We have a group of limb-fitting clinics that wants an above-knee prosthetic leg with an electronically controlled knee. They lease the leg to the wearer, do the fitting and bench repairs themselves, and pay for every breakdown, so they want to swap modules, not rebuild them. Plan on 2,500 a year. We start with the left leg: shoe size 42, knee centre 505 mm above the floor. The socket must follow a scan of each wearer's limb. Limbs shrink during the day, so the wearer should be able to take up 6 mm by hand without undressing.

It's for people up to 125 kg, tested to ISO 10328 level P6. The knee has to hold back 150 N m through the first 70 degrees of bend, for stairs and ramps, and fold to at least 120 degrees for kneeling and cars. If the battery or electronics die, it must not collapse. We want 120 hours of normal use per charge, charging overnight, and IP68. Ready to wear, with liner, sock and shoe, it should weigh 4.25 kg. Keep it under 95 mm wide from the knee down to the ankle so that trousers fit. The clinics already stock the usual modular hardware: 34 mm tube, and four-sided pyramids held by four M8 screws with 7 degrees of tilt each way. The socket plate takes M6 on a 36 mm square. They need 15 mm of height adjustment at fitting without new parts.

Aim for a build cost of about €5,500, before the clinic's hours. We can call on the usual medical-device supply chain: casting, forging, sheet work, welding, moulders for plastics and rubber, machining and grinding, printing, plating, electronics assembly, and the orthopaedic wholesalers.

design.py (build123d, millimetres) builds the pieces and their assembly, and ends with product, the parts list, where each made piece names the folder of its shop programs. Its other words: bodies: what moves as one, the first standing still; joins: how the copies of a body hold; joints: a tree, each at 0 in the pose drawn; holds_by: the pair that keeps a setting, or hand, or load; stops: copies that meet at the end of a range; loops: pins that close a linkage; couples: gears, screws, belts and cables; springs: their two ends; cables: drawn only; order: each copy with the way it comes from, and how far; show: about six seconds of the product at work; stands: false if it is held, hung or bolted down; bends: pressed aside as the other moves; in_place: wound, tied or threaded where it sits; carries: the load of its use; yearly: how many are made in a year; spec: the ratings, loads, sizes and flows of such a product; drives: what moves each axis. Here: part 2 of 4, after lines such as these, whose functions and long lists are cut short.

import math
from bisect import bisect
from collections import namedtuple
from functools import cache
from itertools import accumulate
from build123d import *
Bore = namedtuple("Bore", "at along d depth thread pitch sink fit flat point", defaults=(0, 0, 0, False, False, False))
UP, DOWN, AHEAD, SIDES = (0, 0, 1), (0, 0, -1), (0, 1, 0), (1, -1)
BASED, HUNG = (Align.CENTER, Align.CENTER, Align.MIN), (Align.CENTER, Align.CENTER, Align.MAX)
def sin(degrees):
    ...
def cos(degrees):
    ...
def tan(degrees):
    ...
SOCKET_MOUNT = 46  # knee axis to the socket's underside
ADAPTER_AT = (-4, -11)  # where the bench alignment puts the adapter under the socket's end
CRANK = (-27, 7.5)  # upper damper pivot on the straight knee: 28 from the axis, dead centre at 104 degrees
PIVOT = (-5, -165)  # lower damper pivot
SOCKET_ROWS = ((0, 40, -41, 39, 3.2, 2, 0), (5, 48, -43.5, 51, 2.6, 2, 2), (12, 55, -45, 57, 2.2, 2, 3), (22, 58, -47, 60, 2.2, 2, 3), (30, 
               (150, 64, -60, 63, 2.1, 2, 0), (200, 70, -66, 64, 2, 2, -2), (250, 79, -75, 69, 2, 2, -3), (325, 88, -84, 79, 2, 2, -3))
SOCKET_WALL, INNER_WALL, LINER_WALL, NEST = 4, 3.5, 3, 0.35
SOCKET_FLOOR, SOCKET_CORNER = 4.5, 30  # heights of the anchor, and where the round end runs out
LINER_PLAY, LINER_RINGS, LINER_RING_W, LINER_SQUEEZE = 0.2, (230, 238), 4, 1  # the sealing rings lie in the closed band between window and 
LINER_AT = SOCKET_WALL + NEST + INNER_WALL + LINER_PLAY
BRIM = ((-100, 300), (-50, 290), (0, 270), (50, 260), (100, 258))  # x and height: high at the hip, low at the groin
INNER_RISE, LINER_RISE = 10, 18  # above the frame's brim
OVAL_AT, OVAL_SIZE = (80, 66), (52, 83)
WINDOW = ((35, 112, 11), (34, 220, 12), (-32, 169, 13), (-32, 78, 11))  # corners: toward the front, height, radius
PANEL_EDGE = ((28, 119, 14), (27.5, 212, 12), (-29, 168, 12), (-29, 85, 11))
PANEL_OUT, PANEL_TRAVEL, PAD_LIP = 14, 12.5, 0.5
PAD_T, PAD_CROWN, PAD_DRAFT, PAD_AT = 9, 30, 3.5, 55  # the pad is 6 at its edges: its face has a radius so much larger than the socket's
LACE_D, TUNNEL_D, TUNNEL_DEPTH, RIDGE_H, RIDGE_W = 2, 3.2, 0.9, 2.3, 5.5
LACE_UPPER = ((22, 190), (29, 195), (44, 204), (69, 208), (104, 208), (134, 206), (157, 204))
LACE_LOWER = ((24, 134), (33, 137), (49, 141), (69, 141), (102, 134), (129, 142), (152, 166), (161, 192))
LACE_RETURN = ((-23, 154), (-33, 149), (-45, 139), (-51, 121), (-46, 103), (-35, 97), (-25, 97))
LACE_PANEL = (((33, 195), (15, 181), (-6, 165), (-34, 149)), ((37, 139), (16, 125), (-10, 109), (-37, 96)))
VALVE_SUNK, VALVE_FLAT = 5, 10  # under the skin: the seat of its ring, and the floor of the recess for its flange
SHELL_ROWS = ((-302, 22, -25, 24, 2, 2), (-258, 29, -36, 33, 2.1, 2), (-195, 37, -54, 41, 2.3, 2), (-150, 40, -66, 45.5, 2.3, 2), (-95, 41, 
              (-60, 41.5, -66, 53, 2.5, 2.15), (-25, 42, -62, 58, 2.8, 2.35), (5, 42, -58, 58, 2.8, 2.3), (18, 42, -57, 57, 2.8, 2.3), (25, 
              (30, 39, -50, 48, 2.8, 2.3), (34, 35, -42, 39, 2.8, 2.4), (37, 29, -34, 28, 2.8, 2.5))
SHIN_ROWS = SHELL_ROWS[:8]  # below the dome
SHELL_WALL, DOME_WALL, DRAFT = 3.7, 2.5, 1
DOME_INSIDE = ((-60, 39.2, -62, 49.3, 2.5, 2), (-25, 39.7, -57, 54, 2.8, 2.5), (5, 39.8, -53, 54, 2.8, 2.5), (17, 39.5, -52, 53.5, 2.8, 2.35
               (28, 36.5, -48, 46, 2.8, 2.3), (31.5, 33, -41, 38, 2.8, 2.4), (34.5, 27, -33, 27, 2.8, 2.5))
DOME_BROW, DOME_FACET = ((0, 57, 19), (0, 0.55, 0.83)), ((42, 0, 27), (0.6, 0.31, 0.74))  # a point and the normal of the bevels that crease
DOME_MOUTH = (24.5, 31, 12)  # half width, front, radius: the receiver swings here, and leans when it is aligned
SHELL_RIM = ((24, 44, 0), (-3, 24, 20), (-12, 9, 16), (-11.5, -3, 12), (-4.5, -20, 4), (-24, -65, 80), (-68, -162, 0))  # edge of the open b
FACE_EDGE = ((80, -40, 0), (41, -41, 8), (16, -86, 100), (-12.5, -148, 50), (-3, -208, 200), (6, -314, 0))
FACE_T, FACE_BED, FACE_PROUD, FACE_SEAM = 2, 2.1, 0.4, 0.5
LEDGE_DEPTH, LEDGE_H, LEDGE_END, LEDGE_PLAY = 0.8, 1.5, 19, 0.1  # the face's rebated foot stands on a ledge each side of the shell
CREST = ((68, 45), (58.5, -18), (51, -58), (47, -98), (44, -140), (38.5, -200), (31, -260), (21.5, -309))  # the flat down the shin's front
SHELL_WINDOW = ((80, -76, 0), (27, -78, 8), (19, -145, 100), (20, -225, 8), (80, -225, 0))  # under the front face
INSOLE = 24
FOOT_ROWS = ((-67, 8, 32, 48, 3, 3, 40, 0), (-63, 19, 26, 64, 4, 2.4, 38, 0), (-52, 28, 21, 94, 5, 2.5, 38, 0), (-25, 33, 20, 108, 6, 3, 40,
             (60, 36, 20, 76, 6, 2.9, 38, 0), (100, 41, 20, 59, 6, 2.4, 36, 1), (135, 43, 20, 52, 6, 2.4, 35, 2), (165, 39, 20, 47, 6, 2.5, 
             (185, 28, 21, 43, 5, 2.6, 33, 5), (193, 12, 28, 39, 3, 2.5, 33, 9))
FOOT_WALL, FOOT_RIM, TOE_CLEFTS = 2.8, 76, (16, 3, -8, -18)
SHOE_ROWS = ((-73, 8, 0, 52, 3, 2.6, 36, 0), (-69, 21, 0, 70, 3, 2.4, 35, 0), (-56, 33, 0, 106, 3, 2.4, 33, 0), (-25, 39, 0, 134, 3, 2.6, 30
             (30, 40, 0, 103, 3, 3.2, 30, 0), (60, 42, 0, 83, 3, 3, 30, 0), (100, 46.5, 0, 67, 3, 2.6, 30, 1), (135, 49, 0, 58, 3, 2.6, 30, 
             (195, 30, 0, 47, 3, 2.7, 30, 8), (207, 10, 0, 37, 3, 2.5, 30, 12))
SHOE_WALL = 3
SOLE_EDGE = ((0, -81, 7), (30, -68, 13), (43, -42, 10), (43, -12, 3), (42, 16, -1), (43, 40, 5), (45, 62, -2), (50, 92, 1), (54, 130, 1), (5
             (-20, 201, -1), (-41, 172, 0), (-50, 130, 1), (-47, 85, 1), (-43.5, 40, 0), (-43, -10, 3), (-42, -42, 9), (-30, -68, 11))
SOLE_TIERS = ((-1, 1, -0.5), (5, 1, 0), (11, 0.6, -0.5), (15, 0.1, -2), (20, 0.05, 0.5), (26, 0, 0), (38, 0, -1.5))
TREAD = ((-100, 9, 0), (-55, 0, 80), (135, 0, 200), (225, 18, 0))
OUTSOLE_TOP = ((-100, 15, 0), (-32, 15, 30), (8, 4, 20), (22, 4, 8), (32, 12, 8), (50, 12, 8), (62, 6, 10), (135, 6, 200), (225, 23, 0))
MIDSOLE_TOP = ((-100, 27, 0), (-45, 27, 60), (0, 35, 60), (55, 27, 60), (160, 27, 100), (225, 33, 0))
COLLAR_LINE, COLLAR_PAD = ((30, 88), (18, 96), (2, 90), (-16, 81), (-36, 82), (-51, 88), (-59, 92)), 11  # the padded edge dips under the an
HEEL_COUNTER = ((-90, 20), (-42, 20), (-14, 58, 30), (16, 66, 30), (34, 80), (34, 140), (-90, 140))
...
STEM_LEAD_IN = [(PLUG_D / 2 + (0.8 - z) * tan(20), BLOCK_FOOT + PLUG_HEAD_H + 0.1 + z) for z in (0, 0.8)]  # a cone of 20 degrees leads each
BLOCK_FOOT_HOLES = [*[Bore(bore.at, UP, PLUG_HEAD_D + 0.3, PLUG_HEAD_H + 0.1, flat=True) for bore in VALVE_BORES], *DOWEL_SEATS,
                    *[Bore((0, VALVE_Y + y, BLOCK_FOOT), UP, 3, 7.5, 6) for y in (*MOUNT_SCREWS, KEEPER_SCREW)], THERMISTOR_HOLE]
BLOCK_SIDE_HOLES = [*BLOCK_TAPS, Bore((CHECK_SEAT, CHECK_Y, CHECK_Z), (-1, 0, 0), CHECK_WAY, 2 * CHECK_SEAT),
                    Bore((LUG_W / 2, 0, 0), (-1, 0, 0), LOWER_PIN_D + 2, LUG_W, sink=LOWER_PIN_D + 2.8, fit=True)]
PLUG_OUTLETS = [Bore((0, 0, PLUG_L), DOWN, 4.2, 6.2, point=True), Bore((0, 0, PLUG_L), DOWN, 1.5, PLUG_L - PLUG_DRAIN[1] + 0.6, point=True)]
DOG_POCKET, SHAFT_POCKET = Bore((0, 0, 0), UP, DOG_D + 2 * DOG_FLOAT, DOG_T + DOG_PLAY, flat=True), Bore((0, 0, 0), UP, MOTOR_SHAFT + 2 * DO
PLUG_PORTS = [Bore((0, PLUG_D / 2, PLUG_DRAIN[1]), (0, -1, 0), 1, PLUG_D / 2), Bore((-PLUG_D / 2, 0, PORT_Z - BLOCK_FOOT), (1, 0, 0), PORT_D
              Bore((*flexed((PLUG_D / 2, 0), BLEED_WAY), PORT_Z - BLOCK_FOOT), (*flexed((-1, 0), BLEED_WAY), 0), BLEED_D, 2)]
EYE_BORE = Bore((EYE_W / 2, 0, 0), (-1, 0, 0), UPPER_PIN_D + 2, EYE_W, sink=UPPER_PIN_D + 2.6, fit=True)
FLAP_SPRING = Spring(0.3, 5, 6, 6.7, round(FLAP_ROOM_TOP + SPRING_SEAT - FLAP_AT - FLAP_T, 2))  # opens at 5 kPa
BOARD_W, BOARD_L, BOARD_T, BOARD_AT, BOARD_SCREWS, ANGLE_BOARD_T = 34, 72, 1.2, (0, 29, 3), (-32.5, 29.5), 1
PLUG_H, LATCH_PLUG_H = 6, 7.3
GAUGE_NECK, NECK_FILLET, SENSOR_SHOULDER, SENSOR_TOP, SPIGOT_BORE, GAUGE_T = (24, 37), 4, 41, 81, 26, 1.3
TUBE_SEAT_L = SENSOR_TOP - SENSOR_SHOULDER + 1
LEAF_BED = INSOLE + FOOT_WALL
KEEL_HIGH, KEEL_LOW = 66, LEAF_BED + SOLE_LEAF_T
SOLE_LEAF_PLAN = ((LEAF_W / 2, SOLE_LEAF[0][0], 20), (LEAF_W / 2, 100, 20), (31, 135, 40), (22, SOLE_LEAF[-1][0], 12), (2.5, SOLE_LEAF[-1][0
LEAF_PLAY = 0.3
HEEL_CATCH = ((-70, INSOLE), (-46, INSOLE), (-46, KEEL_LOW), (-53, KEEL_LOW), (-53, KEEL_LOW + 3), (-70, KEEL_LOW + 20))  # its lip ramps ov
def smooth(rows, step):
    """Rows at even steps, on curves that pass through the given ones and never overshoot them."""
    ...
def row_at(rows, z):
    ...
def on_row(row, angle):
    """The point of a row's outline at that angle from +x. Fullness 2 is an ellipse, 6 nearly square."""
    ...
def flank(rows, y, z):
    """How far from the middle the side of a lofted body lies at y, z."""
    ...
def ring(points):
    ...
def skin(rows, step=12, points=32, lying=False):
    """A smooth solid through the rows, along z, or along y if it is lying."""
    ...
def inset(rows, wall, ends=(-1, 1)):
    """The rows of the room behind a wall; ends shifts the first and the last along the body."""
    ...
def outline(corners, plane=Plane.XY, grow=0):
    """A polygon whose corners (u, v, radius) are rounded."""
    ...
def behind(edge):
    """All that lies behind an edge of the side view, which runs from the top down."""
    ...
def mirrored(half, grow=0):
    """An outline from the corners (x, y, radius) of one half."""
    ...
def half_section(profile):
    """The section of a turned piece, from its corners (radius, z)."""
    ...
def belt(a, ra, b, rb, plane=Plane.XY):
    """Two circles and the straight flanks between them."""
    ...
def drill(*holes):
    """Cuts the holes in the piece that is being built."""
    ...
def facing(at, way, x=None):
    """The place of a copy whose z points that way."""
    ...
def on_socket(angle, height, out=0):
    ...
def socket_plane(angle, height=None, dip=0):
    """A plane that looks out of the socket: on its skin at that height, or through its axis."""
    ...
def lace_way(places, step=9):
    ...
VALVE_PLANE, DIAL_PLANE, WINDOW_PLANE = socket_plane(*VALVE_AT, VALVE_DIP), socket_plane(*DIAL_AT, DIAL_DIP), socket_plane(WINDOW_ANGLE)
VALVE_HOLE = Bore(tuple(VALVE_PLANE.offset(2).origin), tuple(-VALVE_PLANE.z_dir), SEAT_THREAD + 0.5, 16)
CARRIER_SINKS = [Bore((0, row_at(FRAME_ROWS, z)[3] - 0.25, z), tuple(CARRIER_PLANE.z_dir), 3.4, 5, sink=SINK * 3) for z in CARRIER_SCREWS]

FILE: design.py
# ---------------------------------------------------------------- Socket
def ridged_socket(laces, rows=SOCKET_ROWS, points=60):
    """The socket's outside, with a low ridge over each lace tunnel."""
    crest = [tuple(on_socket(*place)) for lace in laces for place in smooth(lace, 1)]
    sections = []
    for row in smooth(rows, 4.5):
        spots = []
        for angle in (214 + 360 * k / points for k in range(points)):
            spot = on_row(row, angle)
            away = min(map(math.dist, crest, [tuple(spot)] * len(crest)))
            spots.append(spot + Vector(cos(angle), sin(angle), 0) * RIDGE_H * math.exp(-(away / RIDGE_W) ** 2))
        sections.append(ring(spots))
    return Solid.make_loft(sections)


@cache
def socket_room(depth):
    """What lies deeper than depth under the socket's skin: round at the end, with a flat in which the air valve's flange lies flush."""
    corner = SOCKET_CORNER - SOCKET_FLOOR - ANCHOR_T - (depth - SOCKET_WALL)
    wall = inset(tuple(row for row in SOCKET_ROWS if row[0] >= SOCKET_CORNER), depth, (0, depth))
    z, half, back, front, *form = wall[0]
    end = tuple((z - corner * cos(a), half - (less := corner * (1 - sin(a))), back + less, front - less, *form) for a in (3, 15, 30, 45, 65))
    floor, to_liner = VALVE_PLANE.offset(SOCKET_WALL - VALVE_FLAT - depth), LINER_AT - depth
    with BuildPart() as land:
        with BuildSketch(floor.offset(-VALVE_RECESS)):
            Rectangle(120, 240)
        extrude(amount=25)
        if to_liner > 0:  # the recess has sloped sides and runs out upward, so that the inner socket leaves its cast
            r = SEAT_FLANGE_D / 2 + 0.5 + to_liner * tan(45 / 2)
            loft([belt((0, 0), r + rise, (0, 90), r + rise + 2, floor.offset(-rise)) for rise in (0, VALVE_RECESS + 1)], mode=Mode.SUBTRACT)
    with BuildPart() as room:
        add(skin(end + wall, 5, 16))
        add(land.part, mode=Mode.SUBTRACT)
    return room.part


def above_brim(rise):
    with BuildSketch(Plane.XZ) as sketch:
        with BuildLine():
            edge = Spline(*[(x, z + rise) for x, z in BRIM])
            Polyline(edge @ 1, (BRIM[-1][0], 400), (BRIM[0][0], 400), edge @ 0)
        make_face()
    return sketch.sketch


def tunnel(places):
    with BuildPart() as bore:
        with BuildLine():
            way = Spline(*lace_way(places))
        with BuildSketch(Plane(way @ 0, z_dir=way % 0)):
            Circle(TUNNEL_D / 2)
        sweep()
    return bore.part


def anchor_outline(grow=0):
    with BuildSketch() as sketch:
        RectangleRounded(*(size + 2 * grow for size in ANCHOR_SIZE), ANCHOR_R + grow)
    return sketch.sketch


def anchor_bed():
    with BuildPart() as bed:
        extrude(Pos(*ADAPTER_AT, SOCKET_FLOOR) * anchor_outline(ANCHOR_FILLET), SOCKET_CORNER - SOCKET_FLOOR)
        fillet(bed.faces().sort_by(Axis.Z)[0].edges(), ANCHOR_FILLET)
    return bed.part


def make_socket_frame():
    laces = LACE_UPPER, LACE_LOWER, LACE_RETURN
    with BuildPart() as frame:
        add(ridged_socket(laces))
        with BuildSketch(DIAL_PLANE.offset(DIAL_BOSS_H)):
            Circle(DIAL_D / 2 + 3)
        extrude(amount=-12)
        add(socket_room(SOCKET_WALL), mode=Mode.SUBTRACT)
        extrude(above_brim(0), 120, both=True, mode=Mode.SUBTRACT)
        extrude(outline(WINDOW, WINDOW_PLANE), 120, mode=Mode.SUBTRACT)
        with BuildSketch(socket_plane(OVAL_AT[0])):
            with Locations((0, OVAL_AT[1])):
                Ellipse(OVAL_SIZE[0] / 2, OVAL_SIZE[1] / 2)
        extrude(amount=120, mode=Mode.SUBTRACT)
        for lace in laces:
            add(tunnel(lace), mode=Mode.SUBTRACT)
        add(anchor_bed(), mode=Mode.SUBTRACT)
        with BuildSketch(VALVE_PLANE.offset(2)):  # two flats hold the air valve against turning
            Circle(VALVE_HOLE.d / 2)
            Rectangle(RING_D, SEAT_FLATS + 0.3, mode=Mode.INTERSECT)
        extrude(amount=-VALVE_HOLE.depth, mode=Mode.SUBTRACT)
        drill(*[Bore((ADAPTER_AT[0] + x, ADAPTER_AT[1] + y, 0), UP, SLEEVE_D + 0.3, SOCKET_FLOOR) for x, y in square(FOUR_HOLE)],
              Bore(DIAL_PLANE.offset(-DIAL_SUNK).origin, DIAL_PLANE.z_dir, DIAL_D + 0.4, 10), Bore(VALVE_PLANE.offset(-VALVE_SUNK).origin, VALVE_PLANE.z_dir, RING_D + 0.6, 10))
    return frame.part


def make_inner_socket():
    with BuildPart() as inner:
        add(socket_room(SOCKET_WALL + NEST))
        add(socket_room(SOCKET_WALL + NEST + INNER_WALL), mode=Mode.SUBTRACT)
        extrude(above_brim(INNER_RISE), 120, both=True, mode=Mode.SUBTRACT)
        drill(VALVE_HOLE)
    return inner.part


def make_liner():
    ridge = inset(SOCKET_ROWS[4:], LINER_AT - LINER_PLAY - LINER_SQUEEZE, (0, 0))
    with BuildPart() as liner:
        add(socket_room(LINER_AT))
        for z in LINER_RINGS:
            loft([Face(ring([on_row(row_at(ridge, z + k * LINER_RING_W / 2), a) for a in range(270, 630, 15)])) for k in (-1, 1)])
        add(socket_room(LINER_AT + LINER_WALL), mode=Mode.SUBTRACT)
        extrude(above_brim(LINER_RISE), 120, both=True, mode=Mode.SUBTRACT)
    return liner.part


def make_panel():
    with BuildPart() as panel:
        add(ridged_socket(LACE_PANEL, SOCKET_ROWS[4:9]))
        extrude(outline(PANEL_EDGE, WINDOW_PLANE), 120, mode=Mode.INTERSECT)
        add(socket_room(SOCKET_WALL), mode=Mode.SUBTRACT)
        for lace in LACE_PANEL:
            add(tunnel(lace), mode=Mode.SUBTRACT)
    return panel.part


def pad_outline(reach=20):
    """The pad's bevelled edge, drawn on by the reach to both sides of the panel's rim."""
    with BuildPart() as prism:
        extrude(outline(PANEL_EDGE, WINDOW_PLANE.offset(PAD_AT + reach), PAD_LIP + reach * tan(PAD_DRAFT)), 2 * reach, dir=-WINDOW_PLANE.z_dir, taper=PAD_DRAFT)
    return prism.part


def make_pad():
    with BuildPart() as pad:
        add(pad_outline())
        add(socket_room(SOCKET_WALL), mode=Mode.INTERSECT)
        with Locations(WINDOW_PLANE.z_dir * -(PAD_T + PAD_CROWN)):
            add(skin(inset(SOCKET_ROWS[4:], SOCKET_WALL - PAD_CROWN), 8, 16), mode=Mode.SUBTRACT)
    return pad.part


# ---------------------------------------------------------------- Shin shell
def face_zone(grow=0):
    return outline((*FACE_EDGE, (FACE_EDGE[0][0], FACE_EDGE[-1][1])), Plane.YZ, grow)


@cache
def shell_body(depth, rows=None):
    """What lies deeper than depth under the shell's skin. The flat down the front falls away from the parting line."""
    with BuildPart() as body:
        add(skin(rows, 7, 24) if rows else skin(inset(SHIN_ROWS, depth, (-2, 2) if depth > 0 else (0, 0))))
        for x in -50, 0, 50:
            with BuildSketch(Plane.YZ.offset(x)):
                with BuildLine():
                    crest = Spline(*[(y - depth - abs(x) * tan(DRAFT), z) for y, z in CREST])
                    Polyline(crest @ 1, (80, CREST[-1][1]), (80, CREST[0][1]), crest @ 0)
                make_face()
        loft(ruled=True, mode=Mode.SUBTRACT)
    return body.part


def dome_facets(depth):
    (x, y, z), (nx, ny, nz) = DOME_FACET
    return [Plane(at, z_dir=normal).offset(-depth) for at, normal in (DOME_BROW, *[((side * x, y, z), (side * nx, ny, nz)) for side in SIDES])]


@cache
def shell_room():
    with BuildPart() as room:
        add(shell_body(SHELL_WALL, inset(SHIN_ROWS, SHELL_WALL)[:-3] + DOME_INSIDE))
        for facet in dome_facets(DOME_WALL):
            split(bisect_by=facet, keep=Keep.BOTTOM)
        for x, y, z in SHELL_SEATS:  # pads for the frame's posts, run out down the wall
            for side in SIDES:
                extrude(belt((0, 0), BOSS_D / 2, (0, -45), BOSS_D / 2 + 1, Plane((side * x, y, z), x_dir=AHEAD, z_dir=(cos(0.55), 0, -side * sin(0.55)))), side * 5, mode=Mode.SUBTRACT)
    return room.part


def charger_window():
    """Flared, so that it guides the charger in and its rim is blunt."""
    (y, z), width, height, lean, flare = CHARGER_WINDOW
    with BuildPart() as window:
        with BuildSketch(Plane((0, y, z), x_dir=(1, 0, 0), z_dir=(0, -cos(lean), -sin(lean)))):
            SlotOverall(height, width, rotation=90)
        extrude(amount=70, taper=-flare)
    return window.part


def ledge(play=0):
    with BuildPart() as step:
        extrude(section(shell_body(LEDGE_DEPTH - play), Plane.XY.offset(SHELL_ROWS[0][0])), LEDGE_H, dir=UP)
        split(bisect_by=Plane.ZX.offset(LEDGE_END + play), keep=Keep.BOTTOM)
    return step.part


def dome_mouth():
    half, front, radius = DOME_MOUTH
    with BuildPart() as mouth:
        with BuildSketch(Plane.XY.offset(HUB_R)):
            with Locations((0, front)):
                RectangleRounded(2 * half, 2 * front, radius, align=(Align.CENTER, Align.MAX))
        extrude(amount=SOCKET_MOUNT, taper=-DRAFT)
    return mouth.part


def make_shin_shell():
    with BuildPart() as recess:
        extrude(face_zone(FACE_SEAM), 60, both=True)
        add(shell_body(FACE_BED), mode=Mode.SUBTRACT)
        add(ledge(), mode=Mode.SUBTRACT)
    with BuildPart() as shell:
        add(shell_body(0, SHELL_ROWS))
        for facet in dome_facets(0):
            split(bisect_by=facet, keep=Keep.BOTTOM)
        add(shell_room(), mode=Mode.SUBTRACT)
        add(dome_mouth(), mode=Mode.SUBTRACT)
        add(recess.part, mode=Mode.SUBTRACT)
        loft([Pos(x, abs(x) * tan(DRAFT)) * behind(SHELL_RIM) for x in (-60, 0, 60)], ruled=True, mode=Mode.SUBTRACT)
        extrude(outline(SHELL_WINDOW, Plane.YZ), 60, both=True, mode=Mode.SUBTRACT)
        with BuildSketch(Plane.YZ):  # slots for the front face's barbs
            with Locations(*[(y - BARB_L / 2, z - BARB_W / 2) for y, z in BARBS]):
                Rectangle(BARB_L + 2 * BARB_PLAY, BARB_W + 2 * BARB_PLAY)
            with Locations(VENT_AT):  # a small vent in each cheek
                SlotOverall(5, 2)
        extrude(amount=60, both=True, mode=Mode.SUBTRACT)
        add(charger_window(), mode=Mode.SUBTRACT)
        for side in SIDES:
            for x, y, z in SHELL_SEATS:  # screws under the front face
                head = (side * (x + SHELL_PAD), y, z)
                drill(Bore(head, (side, 0, 0), 7, 8), Bore(head, (-side, 0, 0), 3.4, SHELL_PAD + 1, sink=SINK * 3))
        drill(Bore((0, CLAMP_SCREW_Y, COLLAR_AT + COLLAR_H / 2), (-1, 0, 0), CLAMP_WINDOW, 50))  # way to the clamp screw
    return shell.part


def face_room():
    bed = inset(SHIN_ROWS, FACE_BED, (-2, 2))
    with BuildPart() as room:
        add(shell_body(FACE_T))
        for y, z in BARBS:  # barbs that ramp to the rear and run out down the wall
            tip, root = flank(bed, y, z), flank(bed, y - BARB_L, z)
            for side in SIDES:
                barb = [(side * x, v) for x, v in ((tip - BARB_H, y), (tip + 2, y), (root + 2, y - BARB_L), (root + 0.3, y - BARB_L))]
                extrude(outline(barb, Plane.XY.offset(z)), -1.5 * BARB_W, mode=Mode.SUBTRACT)
    return room.part


def make_front_face():
    with BuildPart() as face:
        add(shell_body(-FACE_PROUD))
        extrude(face_zone(), 60, both=True, mode=Mode.INTERSECT)
        add(face_room(), mode=Mode.SUBTRACT)
        add(ledge(LEDGE_PLAY), mode=Mode.SUBTRACT)
    return face.part


# ---------------------------------------------------------------- Foot shell, sock and sneaker
def foot_outside():
    with BuildPart() as foot:
        add(skin(FOOT_ROWS, 7, lying=True))
        split(bisect_by=Plane.XY.offset(FOOT_RIM), keep=Keep.BOTTOM)
        split(bisect_by=Plane.XY.offset(INSOLE))
        for x in TOE_CLEFTS:
            root, tip = (min((on_row(row_at(FOOT_ROWS, y), a) for a in range(181)), key=lambda p: abs(p.X - x)) for y in (160, 180))
            with Locations(facing((x, 170, (root.Y + tip.Y) / 2 + 1.5), (0, 20, tip.Y - root.Y))):
                Cylinder(2, 50, mode=Mode.SUBTRACT)
    return foot.part


def foot_room():
    cleft, root, _ = SOLE_LEAF_PLAN[-1]
    with BuildPart() as catches:  # a catch round the sole leaf's heel and a rib in its split toe
        extrude(outline(HEEL_CATCH, Plane.YZ), 40, both=True)
        extrude(mirrored(SOLE_LEAF_PLAN, LEAF_PLAY), KEEL_LOW + LEAF_PLAY, mode=Mode.SUBTRACT)
        with BuildSketch():
            with Locations((0, root + LEAF_PLAY + 12)):
                SlotOverall(24, 2 * (cleft - LEAF_PLAY), rotation=90)
        extrude(amount=KEEL_LOW + 3)
    with BuildPart() as room:
        add(skin(inset(FOOT_ROWS, FOOT_WALL, (FOOT_WALL, -FOOT_WALL)), 7, lying=True))
        split(bisect_by=Plane.XY.offset(LEAF_BED))
        add(catches.part, mode=Mode.SUBTRACT)
    return room.part


def make_foot_shell():
    with BuildPart() as shell:
        add(foot_outside())
        add(foot_room(), mode=Mode.SUBTRACT)
    return shell.part


def bunched(rows, points=24):
    """A loft through the rows that swells at each fold of the sock."""
    sections = []
    for row in smooth(rows, 2.4):
        spots = []
        for angle in (270 + 360 * k / points for k in range(points)):
            swell = max(depth * math.exp(-((row[0] - z - slant * cos(angle - high)) / SOCK_FOLD_W) ** 2) for z, slant, high, depth in SOCK_FOLDS)
            spots.append(on_row(row, angle) + Vector(cos(angle), sin(angle), 0) * swell)
        sections.append(ring(spots))
    return Solid.make_loft(sections)


def make_sock():  # only the cuff above the foot shell
    with BuildPart() as sock:
        add(bunched(SOCK_ROWS))
        add(bunched(inset(SOCK_ROWS, SOCK_WALL, (-0.2, 0.2))), mode=Mode.SUBTRACT)
    return sock.part


def sole_layer(low, high):
    """The sole between two lines of the side view."""
    ways = [Vector(b[1] - a[1], a[0] - b[0]).normalized() for a, b in zip(SOLE_EDGE[-1:] + SOLE_EDGE, SOLE_EDGE[1:] + SOLE_EDGE[:1])]
    tiers = [ring([Vector(x, y, z) + way * (share * flare + bulge) for (x, y, flare), way in zip(SOLE_EDGE, ways)]) for z, share, bulge in smooth(SOLE_TIERS, 2.5)]
    with BuildPart() as layer:
        add(Solid.make_loft(tiers))
        extrude(outline(low + high[::-1], Plane.YZ), 70, both=True, mode=Mode.INTERSECT)
    return layer.part


@cache
def last(depth):
    """What lies deeper than depth under the sneaker's skin, from the insole up."""
    with BuildPart() as form:
        add(skin(inset(SHOE_ROWS, depth, (depth, -depth)), 8, lying=True))
        split(bisect_by=Plane.XY.offset(INSOLE))
    return form.part


def above_collar():
    with BuildSketch(Plane.YZ) as sketch:
        with BuildLine():
            edge = Spline(*COLLAR_LINE, (-90, COLLAR_LINE[-1][1]))
            Polyline(edge @ 1, (-90, 160), (COLLAR_LINE[0][0] + 30, 160), edge @ 0)
        make_face()
    return sketch.sketch


@cache
def shoe_layer(outer, inner):
    """The sneaker's upper between two depths under its skin."""
    with BuildPart() as layer:
        add(last(outer))
        add(last(inner), mode=Mode.SUBTRACT)
        extrude(above_collar(), 60, both=True, mode=Mode.SUBTRACT)
    return layer.part


def padding(spots, d, step=4):
    """A padded roll through these points, which tapers at both ends."""
    way = Edge.make_spline([Vector(spot) for spot in spots])
    count = round(way.length / step)
    sections = []
    for k in range(count + 1):
        along, r = way % (k / count), d / (2 if 0 < k < count else 3.2)
        across = Plane(way @ (k / count), x_dir=along.cross(Vector(UP)), z_dir=along)
        sections.append(ring([across.from_local_coords((r * sin(a), -r * cos(a))) for a in range(0, 360, 45)]))
    return Solid.make_loft(sections)


def make_outsole():
    return sole_layer(TREAD, OUTSOLE_TOP)


def make_midsole():
    with BuildPart() as sole:
        add(sole_layer(OUTSOLE_TOP, MIDSOLE_TOP))
        add(last(0), mode=Mode.SUBTRACT)
    return sole.part


def above_midsole():
    return outline((*MIDSOLE_TOP, (MIDSOLE_TOP[-1][0], 150), (MIDSOLE_TOP[0][0], 150)), Plane.YZ)


def make_shoe_upper():
    with BuildPart() as band:  # sewn on round the end of the lacing, the toe and the ball of the foot
        extrude(mirrored(THROAT_BAND), 100)
        for overlay in TOE_GUARD, SIDE_PANEL:
            extrude(outline(overlay, Plane.YZ), 60, both=True)
        extrude(above_midsole(), 70, both=True, mode=Mode.INTERSECT)
        add(shoe_layer(-OVERLAY_T, 1), mode=Mode.INTERSECT)
    with BuildPart() as upper:
        add(shoe_layer(0, SHOE_WALL))
        add(band.part)
        extrude(outline(HEEL_COUNTER, Plane.YZ), 60, both=True, mode=Mode.SUBTRACT)
        extrude(mirrored(EYESTAY), 150, mode=Mode.SUBTRACT)
    return upper.part


def make_shoe_collar():
    rows = inset(SHOE_ROWS, SHOE_WALL / 2, (0, 0))
    half = [(min((on_row(row_at(rows, y), a / 2) for a in range(181)), key=lambda p: abs(p.Y - z)).X, y, z) for y, z in COLLAR_LINE]
    with BuildPart() as collar:
        add(shoe_layer(0, SHOE_WALL))
        extrude(outline(HEEL_COUNTER, Plane.YZ), 60, both=True, mode=Mode.INTERSECT)
        add(padding([*half, *[(-x, y, z) for x, y, z in half[::-1]]], COLLAR_PAD))
        with BuildSketch(Plane.YZ):  # pull loop at the heel
            with Locations(HEEL_LOOP):
                SlotOverall(28, 8, rotation=115)
                SlotOverall(24, 4, rotation=115, mode=Mode.SUBTRACT)
        extrude(amount=5, both=True)
    return collar.part


def make_shoe_eyestay():
    with BuildPart() as stay:
        add(shoe_layer(-OVERLAY_T, SHOE_WALL))
        extrude(mirrored(EYESTAY), 150, mode=Mode.INTERSECT)
        extrude(mirrored(THROAT), 150, mode=Mode.SUBTRACT)
        extrude(outline(HEEL_COUNTER, Plane.YZ), 60, both=True, mode=Mode.SUBTRACT)
        with BuildSketch():  # eyelets
            with Locations(*[(s * x, y) for x, y in STAY_HOLES for s in SIDES]):
                SlotOverall(*STAY_HOLE)
        extrude(amount=150, mode=Mode.SUBTRACT)
    return stay.part


def make_shoe_tongue():
    top, root = TONGUE_ENDS
    arch = [on_row(row_at(inset(SHOE_ROWS, SHOE_WALL + TONGUE_T / 2, (0, 0)), top), a) for a in range(54, 127, 12)]
    with BuildPart() as tongue:
        extrude(Pos(0, 0, 2 * INSOLE) * mirrored(((TONGUE_W / 2, top, 0), (TONGUE_W / 2, root, 8))), 100)
        add(last(SHOE_WALL), mode=Mode.INTERSECT)
        add(last(SHOE_WALL + TONGUE_T), mode=Mode.SUBTRACT)
        add(padding([(p.X, p.Z, p.Y) for p in arch], TONGUE_PAD))
    return tongue.part


def make_shoe_lace():
    with BuildPart() as lace:
        with BuildSketch(Plane.XY.offset(INSOLE)):
            for a, b in zip(EYELETS, EYELETS[1:]):
                with Locations((0, (a + b) / 2)):
                    for side in SIDES:
                        SlotCenterToCenter(EYELET_SPAN, SHOE_LACE_W, rotation=side * 22)
        extrude(amount=100)
        add(last(-2 * OVERLAY_T), mode=Mode.INTERSECT)
        add(last(-OVERLAY_T), mode=Mode.SUBTRACT)
        knot = Plane(Pos(BOW_AT) * Rot(BOW_LEAN, 0, 0))
        with Locations(knot):
            Sphere(5.5)
        with BuildSketch(knot.offset(1)):  # the bow's loops and a loose end
            for side in SIDES:
                with Locations(Rot(0, 0, side * 8) * Pos(side * 14, 0)):
                    SlotOverall(24, 10)
                    SlotOverall(15, 3, mode=Mode.SUBTRACT)
            with Locations(Rot(0, 0, -22) * Pos(17, 0)):
                SlotOverall(32, 3.5)
        extrude(amount=2.5)
    return lace.part


# ---------------------------------------------------------------- Turned pieces: corners of the half section as radius, z
def sleeve(bore, outer, length, edge=0):
    """A plain ring from z = 0, its outer edges chamfered."""
    a, b = bore / 2, outer / 2
    return [(a, 0), (b - edge, 0), (b, edge), (b, length - edge), (b - edge, length), (a, length)] if edge else [(a, 0), (b, 0), (b, length), (a, length)]


def pin(d, half, *middle):
    return [(0, -half), (d / 2 - 0.5, -half), (d / 2, 0.5 - half), *middle, (d / 2, half - 0.5), (d / 2 - 0.5, half), (0, half)]


def groove(outer, root, middle, width):
    return [(outer / 2, middle - width / 2), (root / 2, middle - width / 2), (root / 2, middle + width / 2), (outer / 2, middle + width / 2)]


def screw_cap(thread):
    """From the tip of a port's cap over its thread and relief to the head, which seats on z = 0."""
    r, head = thread / 2, thread / 2 + CAP_RIM_W
    return [(r - 0.6, -CAP_REACH), (r, 0.6 - CAP_REACH), (r, -1.5), (r - 0.7, -1.5), (r - 0.7, 0), (head, 0), (head, CAP_HEAD - 0.4), (head - 0.4, CAP_HEAD), (0, CAP_HEAD)]


def turned(profile, *holes):
    with BuildPart() as piece:
        revolve(half_section(profile), Axis.Z)
        drill(*holes)
    return piece.part


def dome_z(r):
    return DOME_CENTRE + math.sqrt(DOME_R ** 2 - r ** 2)


# ---------------------------------------------------------------- Air valve and dial
def valve_seat_blank():
    r, bore, foot = SEAT_THREAD / 2, BUTTON_THREAD / 2, SEAT_UNDER - SEAT_FLANGE_T
    return turned([(AIR_WAY / 2, foot), (SEAT_FLANGE_D / 2 - 0.5, foot), (SEAT_FLANGE_D / 2, foot + 0.5), (SEAT_FLANGE_D / 2, SEAT_UNDER), (r, SEAT_UNDER),
                   (r, SEAT_TOP - 0.6), (r - 0.6, SEAT_TOP), (bore, SEAT_TOP), (bore, SEAT_TAP_END), (bore - 0.5, SEAT_TAP_END),
                   (bore - 0.5, SEAT_FLOOR), (AIR_WAY / 2, SEAT_FLOOR)])


def make_valve_seat():
    with BuildPart() as seat:
        add(valve_seat_blank())
        with Locations(*[(0, s * (SEAT_FLATS / 2 + 1), SEAT_FLATS_END) for s in SIDES]):
            Box(SEAT_THREAD, 2, SEAT_TOP - SEAT_FLATS_END, align=BASED, mode=Mode.SUBTRACT)
    return seat.part


def make_valve_ring():
    return turned([(SEAT_THREAD / 2, -VALVE_SUNK), (RING_D / 2, -VALVE_SUNK), (RING_D / 2, RING_TOP, RING_SHOULDER), (SEAT_THREAD / 2, RING_TOP)], *RING_HOLES)

def make_valve_button():
    r, seat, room, pocket = BUTTON_THREAD / 2, FLAP_SEAT_D / 2 + 0.05, FLAP_ROOM_D / 2, FLAP_SPRING.outer / 2 + 0.1
    return turned([(seat, BUTTON_TIP), (r - 0.65, BUTTON_TIP), (r - 0.65, BUTTON_NOSE), (r, BUTTON_NOSE + 0.65), (r, SEAT_TOP - 1.5), (r - 0.7, SEAT_TOP - 1.5), (r - 0.7, SEAT_TOP),
                   (BUTTON_NECK_D / 2, SEAT_TOP), (BUTTON_NECK_D / 2, BUTTON_LIP[0], BUTTON_COVE), (BUTTON_D / 2, BUTTON_LIP[0], 0.6), (BUTTON_D / 2, BUTTON_LIP[1], 1.5),
                   (BUTTON_D / 5, BUTTON_TOP, 40), (VENT_D / 2, BUTTON_TOP), (VENT_D / 2, FLAP_ROOM_TOP + SPRING_SEAT),
                   (pocket, FLAP_ROOM_TOP + SPRING_SEAT), (pocket, FLAP_ROOM_TOP), (room, FLAP_ROOM_TOP), (room, FLAP_AT), (seat, FLAP_AT)])


def make_flap_seat():
    return turned(sleeve(AIR_WAY, FLAP_SEAT_D, FLAP_SEAT_L))


def make_valve_flap():
    return turned(sleeve(0, FLAP_D, FLAP_T))


def lace_mouth(lace):
    mouth = min((DIAL_PLANE.to_local_coords(p) for p in lace_way(lace, 1)), key=lambda p: abs(p.length - DIAL_D / 2 + 1.5))
    return Vector(mouth.X, mouth.Y)


def make_dial_base():
    with BuildPart() as base:
        revolve(half_section([(0, -DIAL_SUNK), (DIAL_D / 2, -DIAL_SUNK), (DIAL_D / 2, DIAL_BASE_TOP), (SPOOL_D / 2 + 0.05, DIAL_BASE_TOP), (SPOOL_D / 2 + 0.05, 1),
                              (DIAL_D / 2 - 3, 1), (DIAL_D / 2 - 3, 0.6 - DIAL_SUNK), (0, 0.6 - DIAL_SUNK)]), Axis.Z)
        for lace in LACE_UPPER, LACE_LOWER:  # mouths for the lace
            with Locations(lace_mouth(lace) + (0, 0, 0.6 - DIAL_SUNK)):
                Cylinder(3, DIAL_SUNK + 0.4, align=BASED, mode=Mode.SUBTRACT)
    return base.part


def make_dial_knob():
    with BuildPart() as knob:
        revolve(half_section([(0, 0.65 - DIAL_SUNK), (SPOOL_D / 2, 0.65 - DIAL_SUNK), (SPOOL_D / 2, DIAL_BASE_TOP + 0.05), (DIAL_D / 2, DIAL_BASE_TOP + 0.05),
                              (DIAL_D / 2, DIAL_TOP, 2.5), (0, DIAL_TOP)]), Axis.Z)
        with PolarLocations(DIAL_D / 2 + 0.6, 18):
            Cylinder(1.5, 2 * DIAL_TOP, mode=Mode.SUBTRACT)
    return knob.part


# ---------------------------------------------------------------- Pyramid joints
def make_anchor():
    with BuildPart() as anchor:
        extrude(anchor_outline(), ANCHOR_T)
        drill(*ANCHOR_TAPS)
    return anchor.part


def make_anchor_sleeve():
    return turned(sleeve(PLATE_SINKS[0].d, SLEEVE_D, SOCKET_FLOOR))


def pyramid_blank(reach):
    with BuildPart() as blank:
        with BuildSketch(Plane.XZ):
            with BuildLine():
                dome = RadiusArc((DOME_D / 2, DOME_FOOT), (POST_D / 2, dome_z(POST_D / 2)), -DOME_R)
                Polyline(dome @ 1, (POST_D / 2, PYRAMID_TOP - 1.5), (POST_D / 2 - 1.5, PYRAMID_TOP), (0, PYRAMID_TOP), (0, -PILOT_H), (PILOT_D / 2 - 0.4, -PILOT_H),
                         (PILOT_D / 2, 0.4 - PILOT_H), (PILOT_D / 2, 0), (reach, 0), (reach, FLANGE_T), (DOME_D / 2, FLANGE_T), dome @ 0)
            make_face()
        revolve(axis=Axis.Z)
    return blank.part


def pyramid_head(reach):
    """The turned blank with its four undercut flanks, each rounded into its root."""
    root, up, out = Vector(PYRAMID_NECK / 2, PYRAMID_FOOT), Vector(sin(UNDERCUT), cos(UNDERCUT)) * 12, Vector(cos(UNDERCUT), -sin(UNDERCUT)) * 12
    with BuildPart() as head:
        add(pyramid_blank(reach))
        for plane in Plane.XZ, Plane.YZ:
            for side in SIDES:
                corners = [(side * p.X, p.Y, r) for p, r in ((root, ROOT_R), (root + out, 0), (root + out + up, 0), (root + up, 0))]
                extrude(outline(corners, plane), POST_D, both=True, mode=Mode.SUBTRACT)
    return head.part


def make_pyramid():
    with BuildPart() as pyramid:
        add(pyramid_head(FLANGE_REACH))
        with BuildSketch():
            RectangleRounded(FLANGE_W, FLANGE_W, FLANGE_R)
        extrude(amount=PYRAMID_TOP, both=True, mode=Mode.INTERSECT)
        for hole in FLANGE_SINKS:  # the countersinks run on into the dome's rim
            mouth, sink = (*hole.at[:2], FLANGE_T + 0.75), hole.sink + 1.5
            drill(Bore(mouth, DOWN, hole.d, FLANGE_T + 1, sink=sink), Bore(mouth, UP, sink, 3))
    return pyramid.part


def receiver_blank(outside):
    """A receiver's turned body: these corners from its rim up and back to the bore, over the seat for the dome."""
    rim = math.sqrt(DOME_R ** 2 - (RECEIVER_FOOT - DOME_CENTRE) ** 2)
    with BuildPart() as blank:
        revolve(half_section([(RECEIVER_BORE / 2, RECEIVER_FOOT), (rim + 0.8, RECEIVER_FOOT), (RECEIVER_D / 2, RECEIVER_FOOT + 1), *outside]), Axis.Z)
        with Locations((0, 0, DOME_CENTRE)):
            Sphere(DOME_R, mode=Mode.SUBTRACT)
    return blank.part


def socket_receiver_blank():
    reach, under = (PLATE_W / 2 - PLATE_R) * math.sqrt(2) + PLATE_R + 0.3, RECEIVER_TOP - PLATE_T
    return receiver_blank([(RECEIVER_D / 2, under), (reach, under), (reach, RECEIVER_TOP), (RECEIVER_BORE / 2, RECEIVER_TOP)])


def make_socket_receiver():
    with BuildPart() as receiver:
        with BuildSketch():
            Rectangle(RECEIVER_FLATS, RECEIVER_FLATS, rotation=45)
        extrude(amount=RECEIVER_TOP)
        with BuildSketch(Plane.XY.offset(RECEIVER_TOP)):
            RectangleRounded(PLATE_W, PLATE_W, PLATE_R)
        extrude(amount=-PLATE_T)
        add(socket_receiver_blank(), mode=Mode.INTERSECT)
        drill(*PLATE_SINKS, *SET_SCREW_TAPS)
    return receiver.part


def load_sensor_blank():
    (low, high), spigot = GAUGE_NECK, TUBE_D / 2 - TUBE_WALL - 0.05
    return receiver_blank([(RECEIVER_D / 2, low), (TUBE_D / 2, low, NECK_FILLET), (TUBE_D / 2, SENSOR_SHOULDER),
                           (spigot, SENSOR_SHOULDER), (spigot, SENSOR_TOP - 1), (spigot - 0.6, SENSOR_TOP), (SPIGOT_BORE / 2, SENSOR_TOP),
                           (SPIGOT_BORE / 2, high + 2), (RECEIVER_BORE / 2, high)])


def make_load_sensor():
    with BuildPart() as sensor:
        add(load_sensor_blank())
        drill(*SET_SCREW_TAPS)
    return sensor.part


def make_strain_gauge():
    with BuildPart() as gauge:
        revolve(half_section(sleeve(RECEIVER_BORE - 2 * GAUGE_T, RECEIVER_BORE - 0.04, 9)), Axis.Z, 30)
    return gauge.part


def make_tube():
    with BuildPart() as tube:
        revolve(half_section(sleeve(TUBE_BORE, TUBE_D, TUBE_L, 0.5)), Axis.Z)
        drill(Bore((0, 0, 0), UP, TUBE_D - 2 * TUBE_WALL, TUBE_SEAT_L, sink=TUBE_D - 2 * TUBE_WALL + 0.8), TUBE_MOUTH)
        with Locations(*[(0, TUBE_D / 2, TUBE_L - TICK_FIRST - k * TICK_PITCH) for k in range(TICKS)]):
            Box(10, 2 * TICK_DEPTH, TICK_W, mode=Mode.SUBTRACT)
    return tube.part


# ---------------------------------------------------------------- Knee
def rotor_side():
    under = Vector(*flexed((0, -1), -EAR_RISE))
    with BuildSketch(Plane.YZ) as side:
        with BuildLine():
            ear = ThreePointArc((CRANK[0], ROTOR_TOP), (CRANK[0] - EAR_R, CRANK[1]), Vector(*CRANK) + under * EAR_R)
            Line(ear @ 1, under * HUB_R)
            hub = ThreePointArc(under * HUB_R, (HUB_R * sin(30), -HUB_R * cos(30)), (HUB_R, 0))
            Polyline(hub @ 1, (NOSE, 0), (NOSE, ROTOR_TOP), ear @ 0)
        make_face()
        for corner, radius in ((hub @ 1, NOSE_FILLET), ((NOSE, 0, 0), 0.5), ((NOSE, ROTOR_TOP, 0), 10)):
            fillet(side.vertices().sort_by_distance(corner)[0], radius)
    return side.sketch


def eye_slot():
    half = EYE_W / 2 + 0.2
    return outline(((-half, -50), (half, -50), (half, EYE_SLOT_END, 6), (-half, EYE_SLOT_END, 6)))


def make_rotor():
    with BuildPart() as rotor:
        extrude(rotor_side(), ROTOR_W / 2, both=True)
        extrude(eye_slot(), 30, both=True, mode=Mode.SUBTRACT)
        drill(*ROTOR_BORES, *ROTOR_TOP_HOLES, EAR_TAP)
    return rotor.part


def make_knee_shaft():
    with BuildPart() as shaft:
        revolve(half_section(pin(SHAFT_D - 0.01, SHAFT_END)), Axis.Z)
        drill(Bore((0, 0, SHAFT_END), DOWN, CUP_D, CUP_H))
        with Locations((0, SHAFT_FLAT + 1, 0)):
            Box(SHAFT_D, 2, SHAFT_FLAT_L, mode=Mode.SUBTRACT)
        with Locations(facing((0, SHAFT_FLAT, 0), (0, -1, 0))):
            Cone(SHAFT_DIMPLE / 2, 0, SHAFT_DIMPLE / 2, align=BASED, mode=Mode.SUBTRACT)
    return shaft.part


def make_magnet_cup():  # keeps the magnet's field off the steel shaft
    return turned(sleeve(0, CUP_D - 0.1, CUP_H), Bore((0, 0, CUP_H), DOWN, MAGNET_D + 0.1, MAGNET_H))


def make_thrust_washer():
    return turned(sleeve(SHAFT_D + 0.2, THRUST_D, THRUST_T))


def stop_side():
    back = lambda z: (HUB_R / cos(STOP_SLANT) - z * tan(STOP_SLANT), z)
    knuckle = back(-6)
    return outline(((knuckle[0], -BUMPER_PROUD, 1), knuckle, (*back(STOP_FOOT), 3), (NOSE, STOP_FOOT, 3), (NOSE, -BUMPER_PROUD)), Plane.YZ)


def make_stop_block():
    with BuildPart() as block:
        extrude(Pos(-ROTOR_W / 2) * stop_side(), ROTOR_W + 5, dir=(1, 0, 0))
        extrude(Pos(0, -1) * fork_slot(), 40, mode=Mode.INTERSECT)  # it lies against the medial cheek and clears the fork's round corner
        with Locations((0, BUMPER_AT, -BUMPER_SIZE[2])):
            Box(3 * FORK, BUMPER_SIZE[1] + 2 * BUMPER_PLAY, BUMPER_SIZE[2], align=BASED, mode=Mode.SUBTRACT)
        drill(*STOP_BORES, *STOP_TAPS)
    return block.part


def make_pin_plate():  # from its first screw, x toward the second
    span = math.dist(*PIN_PLATE_SCREWS)
    with BuildPart() as plate:
        extrude(belt((0, 0), PIN_PLATE_W / 2, (span, 0), PIN_PLATE_W / 2), PIN_PLATE_T)
        drill(*[Bore((x, 0, PIN_PLATE_T), DOWN, 2.7, PIN_PLATE_T, sink=SINK * 2.5) for x in (0, span)])
    return plate.part


def make_bumper():
    with BuildPart() as bumper:
        Box(*BUMPER_SIZE)
    return bumper.part


def make_upper_pin():
    return turned(pin(UPPER_PIN_D - PLATED, ROTOR_W / 2, *groove(UPPER_PIN_D - PLATED, UPPER_PIN_NECK, PIN_GROOVE_AT, 4.15)))


def make_lower_pin():
    return turned(pin(LOWER_PIN_D - PLATED, LOWER_PIN_END), *LOWER_PIN_TAPS)


def make_pivot_spacer():
    bore, spigot, length = LOWER_PIN_D / 2 + 0.1, LOWER_PIN_D / 2 + 1.02, FRAME_ROOM - LUG_W / 2 - 0.3
    return turned([(bore, -SPACER_SPIGOT), (spigot - 0.3, -SPACER_SPIGOT), (spigot, 0.3 - SPACER_SPIGOT), (spigot, 0), (SPACER_D / 2, 0),
                   (SPACER_D / 2, length - 0.5), (SPACER_D / 2 - 0.5, length), (bore, length)])


def make_pivot_bush():
    bore, seat = LOWER_PIN_D / 2, PIVOT_BUSH_D / 2 + 0.02
    return turned([(bore, -PIVOT_BUSH_L), (seat - 0.4, -PIVOT_BUSH_L), (seat, 0.4 - PIVOT_BUSH_L), (seat, 0), (PIVOT_FLANGE_D / 2, 0), (PIVOT_FLANGE_D / 2, PIVOT_FLANGE_T), (bore, PIVOT_FLANGE_T)])


def make_pivot_cap():
    return turned([(2.25, 0), (PIVOT_CAP_D / 2, 0), (PIVOT_CAP_D / 2, PIVOT_CAP_T - 1), (PIVOT_CAP_D / 2 - 1, PIVOT_CAP_T), (SINK * 2, PIVOT_CAP_T), (2.25, PIVOT_CAP_T + 2.25 - SINK * 2)])


def charger_outline():
    with BuildSketch() as sketch:
        for side in SIDES:
            add(belt((0, 0), CHARGER_D / 2, (0, side * CHARGER_SPAN / 2), CHARGER_EAR))
    return sketch.sketch


def frame_room():
    return skin(FRAME_INSIDE, 8, 48)


def frame_outside(stock=0):
    """The frame before it is hollowed, with stock on the faces that are machined."""
    with BuildPart() as frame:
        add(skin(FRAME_ROWS, 8, 48))
        extrude(behind(FRAME_RIM), 50, both=True, mode=Mode.SUBTRACT)
        extrude(outline(CHEEK, Plane.YZ), CHEEK_X, both=True)
        for x, y, z, d in ((BEARING_BOSS_X, BEARING_BOSS_AHEAD, 0, BEARING_BOSS_D), (PIVOT_BOSS_X, *PIVOT, PIVOT_BOSS_D), *[(*seat, BOSS_D) for seat in SHELL_SEATS]):
            with Locations(facing((0, y, z), (1, 0, 0))):
                Cylinder(d / 2, 2 * (x + stock))
        extrude(CHARGER_PLANE * charger_outline(), -9)
        split(bisect_by=FRAME_BROW, keep=Keep.BOTTOM)
        with Locations((0, 0, FRAME_FOOT - stock)):
            Box(200, 200, FRAME_TOP - FRAME_FOOT + 2 * stock, align=BASED, mode=Mode.INTERSECT)
    return frame.part


def fork_slot():
    return outline(((-FORK, -40), (FORK, -40), (FORK, FORK_FRONT, 6), (-FORK, FORK_FRONT, 6)), Plane.XY.offset(FORK_FLOOR))


def make_frame():
    with BuildPart() as frame:
        add(frame_outside())
        add(frame_room(), mode=Mode.SUBTRACT)
        extrude(fork_slot(), 40, mode=Mode.SUBTRACT)
        with BuildSketch(Plane.XY.offset(NECK_TOP)):  # seat of the clamp collar
            Circle(30)
            Circle(NECK_D / 2, mode=Mode.SUBTRACT)
        extrude(amount=-30, mode=Mode.SUBTRACT)
        with Locations((0, -25, FRAME_FOOT)):
            Box(SLIT_W, 20, SLIT_TOP - FRAME_FOOT, align=BASED, mode=Mode.SUBTRACT)
        for end in SLIT_ARMS:
            extrude(belt((0, SLIT_TOP), SLIT_ARM_W / 2, end, SLIT_ARM_W / 2, Plane.XZ.offset(10)), 25, mode=Mode.SUBTRACT)
        drill(Bore((0, 0, FRAME_FOOT), UP, TUBE_D + TUBE_PLAY, TUBE_SEAT_TOP - FRAME_FOOT, sink=TUBE_D + 1.2),  # for the 34 mm modular tube
              *FRAME_SIDE_HOLES[1], *FRAME_SIDE_HOLES[-1], *CHARGER_TAPS, *CARRIER_SINKS, *SLIT_ENDS, COIL_WAY, SENSOR_WAY,
              *[Bore(hole.at, tuple(-Vector(hole.along)), hole.sink, 1) for hole in CARRIER_SINKS])
    return frame.part


def collar_outline():
    with BuildSketch() as sketch:
        Circle(COLLAR_D / 2)
        add(outline(((-COLLAR_LUG, 0), (-COLLAR_LUG, COLLAR_BACK, 1.5), (COLLAR_LUG, COLLAR_BACK, 1.5), (COLLAR_LUG, 0))))
        fillet([v for v in sketch.vertices() if abs(math.hypot(v.X, v.Y) - COLLAR_D / 2) < 0.01 and v.Y < -1], 6)
    return sketch.sketch


def make_clamp_collar():
    with BuildPart() as collar:
        extrude(collar_outline(), COLLAR_H)
        with Locations((0, -25, 0)):
            Box(SLIT_W, 20, COLLAR_H, align=BASED, mode=Mode.SUBTRACT)
        drill(Bore((0, 0, COLLAR_H), DOWN, NECK_D + 0.04, COLLAR_H, sink=NECK_D + 1), *COLLAR_HOLES, *COLLAR_SEATS)
    return collar.part


def teardrop(less=0):
    return belt((0, 0), BEARING_BOSS_D / 2 - less, (0, -TAIL_L), TAIL_R - less)


def side_cap_room():
    with BuildPart() as room:
        extrude(teardrop(SIDE_CAP_WALL), BOARD_STANDOFF + ANGLE_BOARD_T)
        with Locations(*SIDE_CAP_SCREWS):  # posts that locate the angle board and take the screws' force
            Cylinder(POST_HOLE / 2 - 0.1, BOARD_STANDOFF + ANGLE_BOARD_T, align=BASED, mode=Mode.SUBTRACT)
    return room.part


def make_side_cap():
    with BuildPart() as cap:
        extrude(teardrop(), SIDE_CAP_T, taper=2 * DRAFT)
        chamfer(cap.faces().sort_by(Axis.Z)[-1].edges(), 1.5)
        add(side_cap_room(), mode=Mode.SUBTRACT)
        drill(*[Bore((*at, SIDE_CAP_T), DOWN, 2.7, SIDE_CAP_T, sink=SINK * 2.5) for at in SIDE_CAP_SCREWS])
    return cap.part


def make_potting():  # only the top of the angle chip's case stands out of it
    plug = 6.1, 3
    with BuildPart() as resin:
        add(side_cap_room())
        split(bisect_by=Plane.XY.offset(BOARD_STANDOFF), keep=Keep.BOTTOM)
        for grow, mode in (POTTING_SKIN, Mode.ADD), (0, Mode.SUBTRACT):
            with Locations((0, -TAIL_L, BOARD_STANDOFF)):
                Box(plug[0] + 2 * grow, plug[1] + 2 * grow, PLUG_H + grow, align=HUNG, mode=mode)
        with Locations((-BEARING_BOSS_AHEAD, 0, BOARD_STANDOFF)):
            Box(*ANGLE_CHIP, BOARD_STANDOFF, align=HUNG, mode=Mode.SUBTRACT)
            with Locations(*[(-x, y) for x, y in ANGLE_CAPACITORS]):
                Box(2.4, 1.1, 0.9, align=HUNG, mode=Mode.SUBTRACT)
    return resin.part


def make_charger_cover():
    with BuildPart() as cover:
        extrude(charger_outline(), CHARGER_T, taper=2 * DRAFT)
        fillet(cover.faces().sort_by(Axis.Z)[-1].edges(), 1)
        drill(Bore((0, 0, CHARGER_T), DOWN, *CHARGER_DISH))  # seats the charger
        drill(Bore((0, 0, 0), UP, COIL_D + 0.6, COIL_T + 1), *[Bore((0, s * CHARGER_SPAN / 2, CHARGER_T), DOWN, 3.4, CHARGER_T, sink=SINK * 3) for s in SIDES])
        with BuildSketch(Plane.XY.offset(1)):  # centres the coil and cups the magnet
            Circle(COIL_BORE / 2 - 0.15)
            Circle(HOLD_MAGNET_D / 2 + 0.1, mode=Mode.SUBTRACT)
        extrude(amount=COIL_T)
        with BuildSketch(Plane.XY.offset(CHARGER_T)):
            Circle(sum(CHARGER_RING) / 2)
            Circle((CHARGER_RING[0] - CHARGER_RING[1]) / 2, mode=Mode.SUBTRACT)
        extrude(amount=-CHARGER_DISH[1], mode=Mode.SUBTRACT)
        drill(Bore((0, 0, CHARGER_T), DOWN, CHARGER_DOT, CHARGER_DISH[1] + 0.15))
    return cover.part


# ---------------------------------------------------------------- Damper
def hugging(radius, *corners):
    """A circle about the origin, drawn out by its tangents to these corners, which run anticlockwise."""
    touch = lambda p, way: Vector(radius, 0).rotate(Axis.Z, math.degrees(math.atan2(p[1], p[0]) + way * math.acos(radius / math.hypot(*p))))
    with BuildSketch() as sketch:
        Circle(radius)
        Polygon((0, 0), touch(corners[0], -1), *corners, touch(corners[-1], 1), align=None)
    return sketch.sketch


def block_plan():
    return hugging(BARREL_D / 2, (-BLOCK_W / 2, BLOCK_FRONT), (-BLOCK_W / 2, BLOCK_BACK), (BLOCK_W / 2, BLOCK_BACK), (BLOCK_W / 2, BLOCK_FRONT))


def rib_plan():
    return hugging(BARREL_D / 2, flexed((RIB_R, -RIB_W / 2), RISER_ANGLE), flexed((RIB_R, RIB_W / 2), RISER_ANGLE))


def lug_side():
    half = (LUG_R, 0, 0), (LUG_R, LUG_ROOT, LUG_FILLET), (BARREL_D / 2 + 1, LUG_ROOT, 0), (BARREL_D / 2 + 1, BORE_FLOOR, 0)
    with BuildSketch(Plane.YZ) as side:
        Circle(LUG_R)
        add(mirrored(half))
    return side.sketch


def block_side():
    return outline(((20, BLOCK_FOOT), (20, BLOCK_TOP), (BLOCK_BACK, BLOCK_TOP, BLOCK_TOP - TANK_Z), (BLOCK_BACK, BLOCK_FOOT)), Plane.YZ)


def make_cylinder():
    with BuildPart() as block:
        extrude(block_plan(), BLOCK_TOP)
        extrude(block_side(), BLOCK_W, both=True, mode=Mode.INTERSECT)
    with BuildPart() as cylinder:
        extrude(lug_side(), LUG_W / 2, both=True)
        Cylinder(BARREL_D / 2, 4 * LUG_R, mode=Mode.INTERSECT)
        with Locations((0, 0, LUG_ROOT)):
            Cylinder(BARREL_D / 2, BARREL_TOP - LUG_ROOT, align=BASED)
        add(block.part)
        extrude(Plane.XY.offset(BLOCK_TOP) * rib_plan(), RIB_TOP - BLOCK_TOP)
        drill(GLAND_TAP, *BARREL_BORES, *OIL_WAYS, *POPPET_ROOMS, *POPPET_SEATS, *EXPANDER_SEATS, *VALVE_BORES,
              *BLOCK_FOOT_HOLES, *BLOCK_SIDE_HOLES, *BLOCK_RECESSES, *BLOCK_BACK_HOLES, *FILL_RECESSES)
        (mouth, low), (throat, high) = STEM_LEAD_IN
        with Locations(*[(*bore.at[:2], low) for bore in VALVE_BORES]):
            Cone(mouth, throat, high - low, align=BASED, mode=Mode.SUBTRACT)
    return cylinder.part


def make_gland():
    r, spigot = GLAND_THREAD / 2, RELIEF_D - 0.06
    with BuildPart() as gland:
        revolve(half_section([(GUIDE_D / 2 + 0.4, -GLAND_L), (spigot / 2 - 0.5, -GLAND_L), (spigot / 2, 0.5 - GLAND_L), *groove(spigot, RELIEF_D - 2.4, GLAND_RING, 2),
                              (spigot / 2, -6.5), (r - 0.6, -6.5), (r, -5.9), (r, -1.5), (r - 0.7, -1.5), (r - 0.7, 0), (BARREL_D / 2, 0), (BARREL_D / 2, GLAND_HEAD - 0.5),
                              (BARREL_D / 2 - 0.5, GLAND_HEAD), (WIPER_D / 2, GLAND_HEAD), (WIPER_D / 2, GLAND_HEAD - WIPER_H), (ROD_D / 2 + 0.15, GLAND_HEAD - WIPER_H),
                              (ROD_D / 2 + 0.15, SEAL_TOP), (SEAL_D / 2, SEAL_TOP), (SEAL_D / 2, GUIDE_L - GLAND_L), (GUIDE_D / 2, GUIDE_L - GLAND_L), (GUIDE_D / 2, 0.4 - GLAND_L)]), Axis.Z)
        Box(2 * BARREL_D, GLAND_FLATS, 4 * GLAND_L, mode=Mode.INTERSECT)
    return gland.part


def make_rod_guide():
    return turned(sleeve(ROD_D, GUIDE_D + 0.04, GUIDE_L, 0.4))


def make_piston():
    corners, boss = sleeve(PISTON_BOSS_D, BORE_D - 0.06, PISTON_H, 0.5), PISTON_BOSS_D / 2
    with BuildPart() as piston:
        revolve(half_section([(0, -PISTON_BOSS_H), (boss - 1, -PISTON_BOSS_H), (boss, 1 - PISTON_BOSS_H), *corners[:3],
                              *groove(BORE_D - 0.06, BORE_D - 4.2, PISTON_H / 2, 3.15), *corners[3:5], (0, PISTON_H)]), Axis.Z)
        with Locations(*[(0, s * (PISTON_FLATS / 2 + 1), -PISTON_BOSS_H) for s in SIDES]):
            Box(PISTON_BOSS_D, 2, PISTON_BOSS_H - 2, align=BASED, mode=Mode.SUBTRACT)
        drill(PISTON_TAP)
    return piston.part


def piston_rod_blank(d):
    """The turned rod with its running face at that diameter, from the middle of the ball that becomes its eye."""
    (start, end), tip, crest, neck = ROD_THREAD, ROD_TIP_D / 2, PISTON_TAP.d / 2, ROD_NECK_D / 2
    with BuildPart() as rod:
        with BuildSketch(Plane.XZ) as half:
            with BuildLine():
                ball = ThreePointArc((neck, -math.sqrt(EYE_R ** 2 - neck ** 2)), (EYE_R, 0), (0, EYE_R))
                Polyline(ball @ 1, (0, -ROD_L), (tip, -ROD_L), (tip, start), (crest, start + crest - tip), (crest, end), (tip, end), (tip, end + ROD_RUN_OUT),
                         (d / 2, end + ROD_RUN_OUT + ROD_LEAD), (d / 2, -ROD_NECK_L), (neck, 0.1 - ROD_NECK_L), ball @ 0)
            make_face()
            fillet(half.vertices().sort_by_distance(ball @ 0)[0], ROD_FILLET)
        revolve(axis=Axis.Z)
    return rod.part


def make_piston_rod():
    with BuildPart() as rod:
        add(piston_rod_blank(ROD_D - PLATED))
        Box(EYE_W, 3 * EYE_R, 3 * ROD_L, mode=Mode.INTERSECT)
        drill(EYE_BORE, EYE_BORE._replace(at=(-EYE_W / 2, 0, 0), along=(1, 0, 0)))
    return rod.part

def valve_plug_blank(stock=0):
    stem = PLUG_D - PLUG_PLAY + 2 * stock
    return turned([(0, PLUG_FOOT), (PLUG_HEAD_D / 2, PLUG_FOOT), (PLUG_HEAD_D / 2, PLUG_HEAD_H), (stem / 2, PLUG_HEAD_H), *groove(stem, PLUG_D - 1.6, PLUG_RING, 1.5),
                   *groove(stem, *PLUG_DRAIN), *groove(stem, *PLUG_FEED), (stem / 2, PLUG_L - 0.5 - stock), (stem / 2 - 0.5 - stock, PLUG_L), (0, PLUG_L)])


def notch_centre(side):
    """The centre of a metering notch's floor."""
    return flexed((side * NOTCH_THROW, 0), NOTCH_WAY)


def make_valve_plug():  # the ports close by 44 degrees, the notches meter the stance from 0.4 mm2 there to nothing at 84
    with BuildPart() as plug:
        add(valve_plug_blank())
        drill(*PLUG_OUTLETS, *PLUG_PORTS, DOG_POCKET, SHAFT_POCKET)
        for s in SIDES:
            with BuildSketch(Plane.XY.offset(PORT_Z - BLOCK_FOOT)):
                Polygon((0, 0), flexed((s * PLUG_D, 0), NOTCH_SECTOR), (s * PLUG_D, 0), align=None)
                with Locations(notch_centre(s)):
                    Circle(PLUG_D / 2, mode=Mode.SUBTRACT)
            extrude(amount=NOTCH_W / 2, both=True, mode=Mode.SUBTRACT)
        with Locations((HOME_FLAT + PLUG_HEAD_D / 2, 0, 0)):
            Box(PLUG_HEAD_D, PLUG_HEAD_D, DOG_POCKET.depth, align=BASED, mode=Mode.SUBTRACT)
        with Locations((-PLUG_HEAD_D / 2, 0, 0)):  # slot for the dog's nose
            Box(PLUG_HEAD_D, DOG_NOSE_D + DOG_PLAY, DOG_POCKET.depth, align=BASED, mode=Mode.SUBTRACT)
    return plug.part


def dog_outline():
    with BuildSketch() as sketch:
        Circle(DOG_D / 2)
        with Locations((-DOG_ARM, 0)):
            Circle(DOG_NOSE_D / 2)
        fillet([v for v in sketch.vertices() if abs(v.Y) > 0.1], 0.7)
    return sketch.sketch


def dog_hole():
    with BuildSketch() as sketch:
        Circle((MOTOR_SHAFT + DOG_PLAY) / 2)
        split(bisect_by=Plane.YZ.offset(-MOTOR_FLAT))
    return sketch.sketch


def make_valve_dog():
    with BuildPart() as dog:
        extrude(dog_outline(), DOG_T)
        extrude(dog_hole(), DOG_T, mode=Mode.SUBTRACT)
    return dog.part
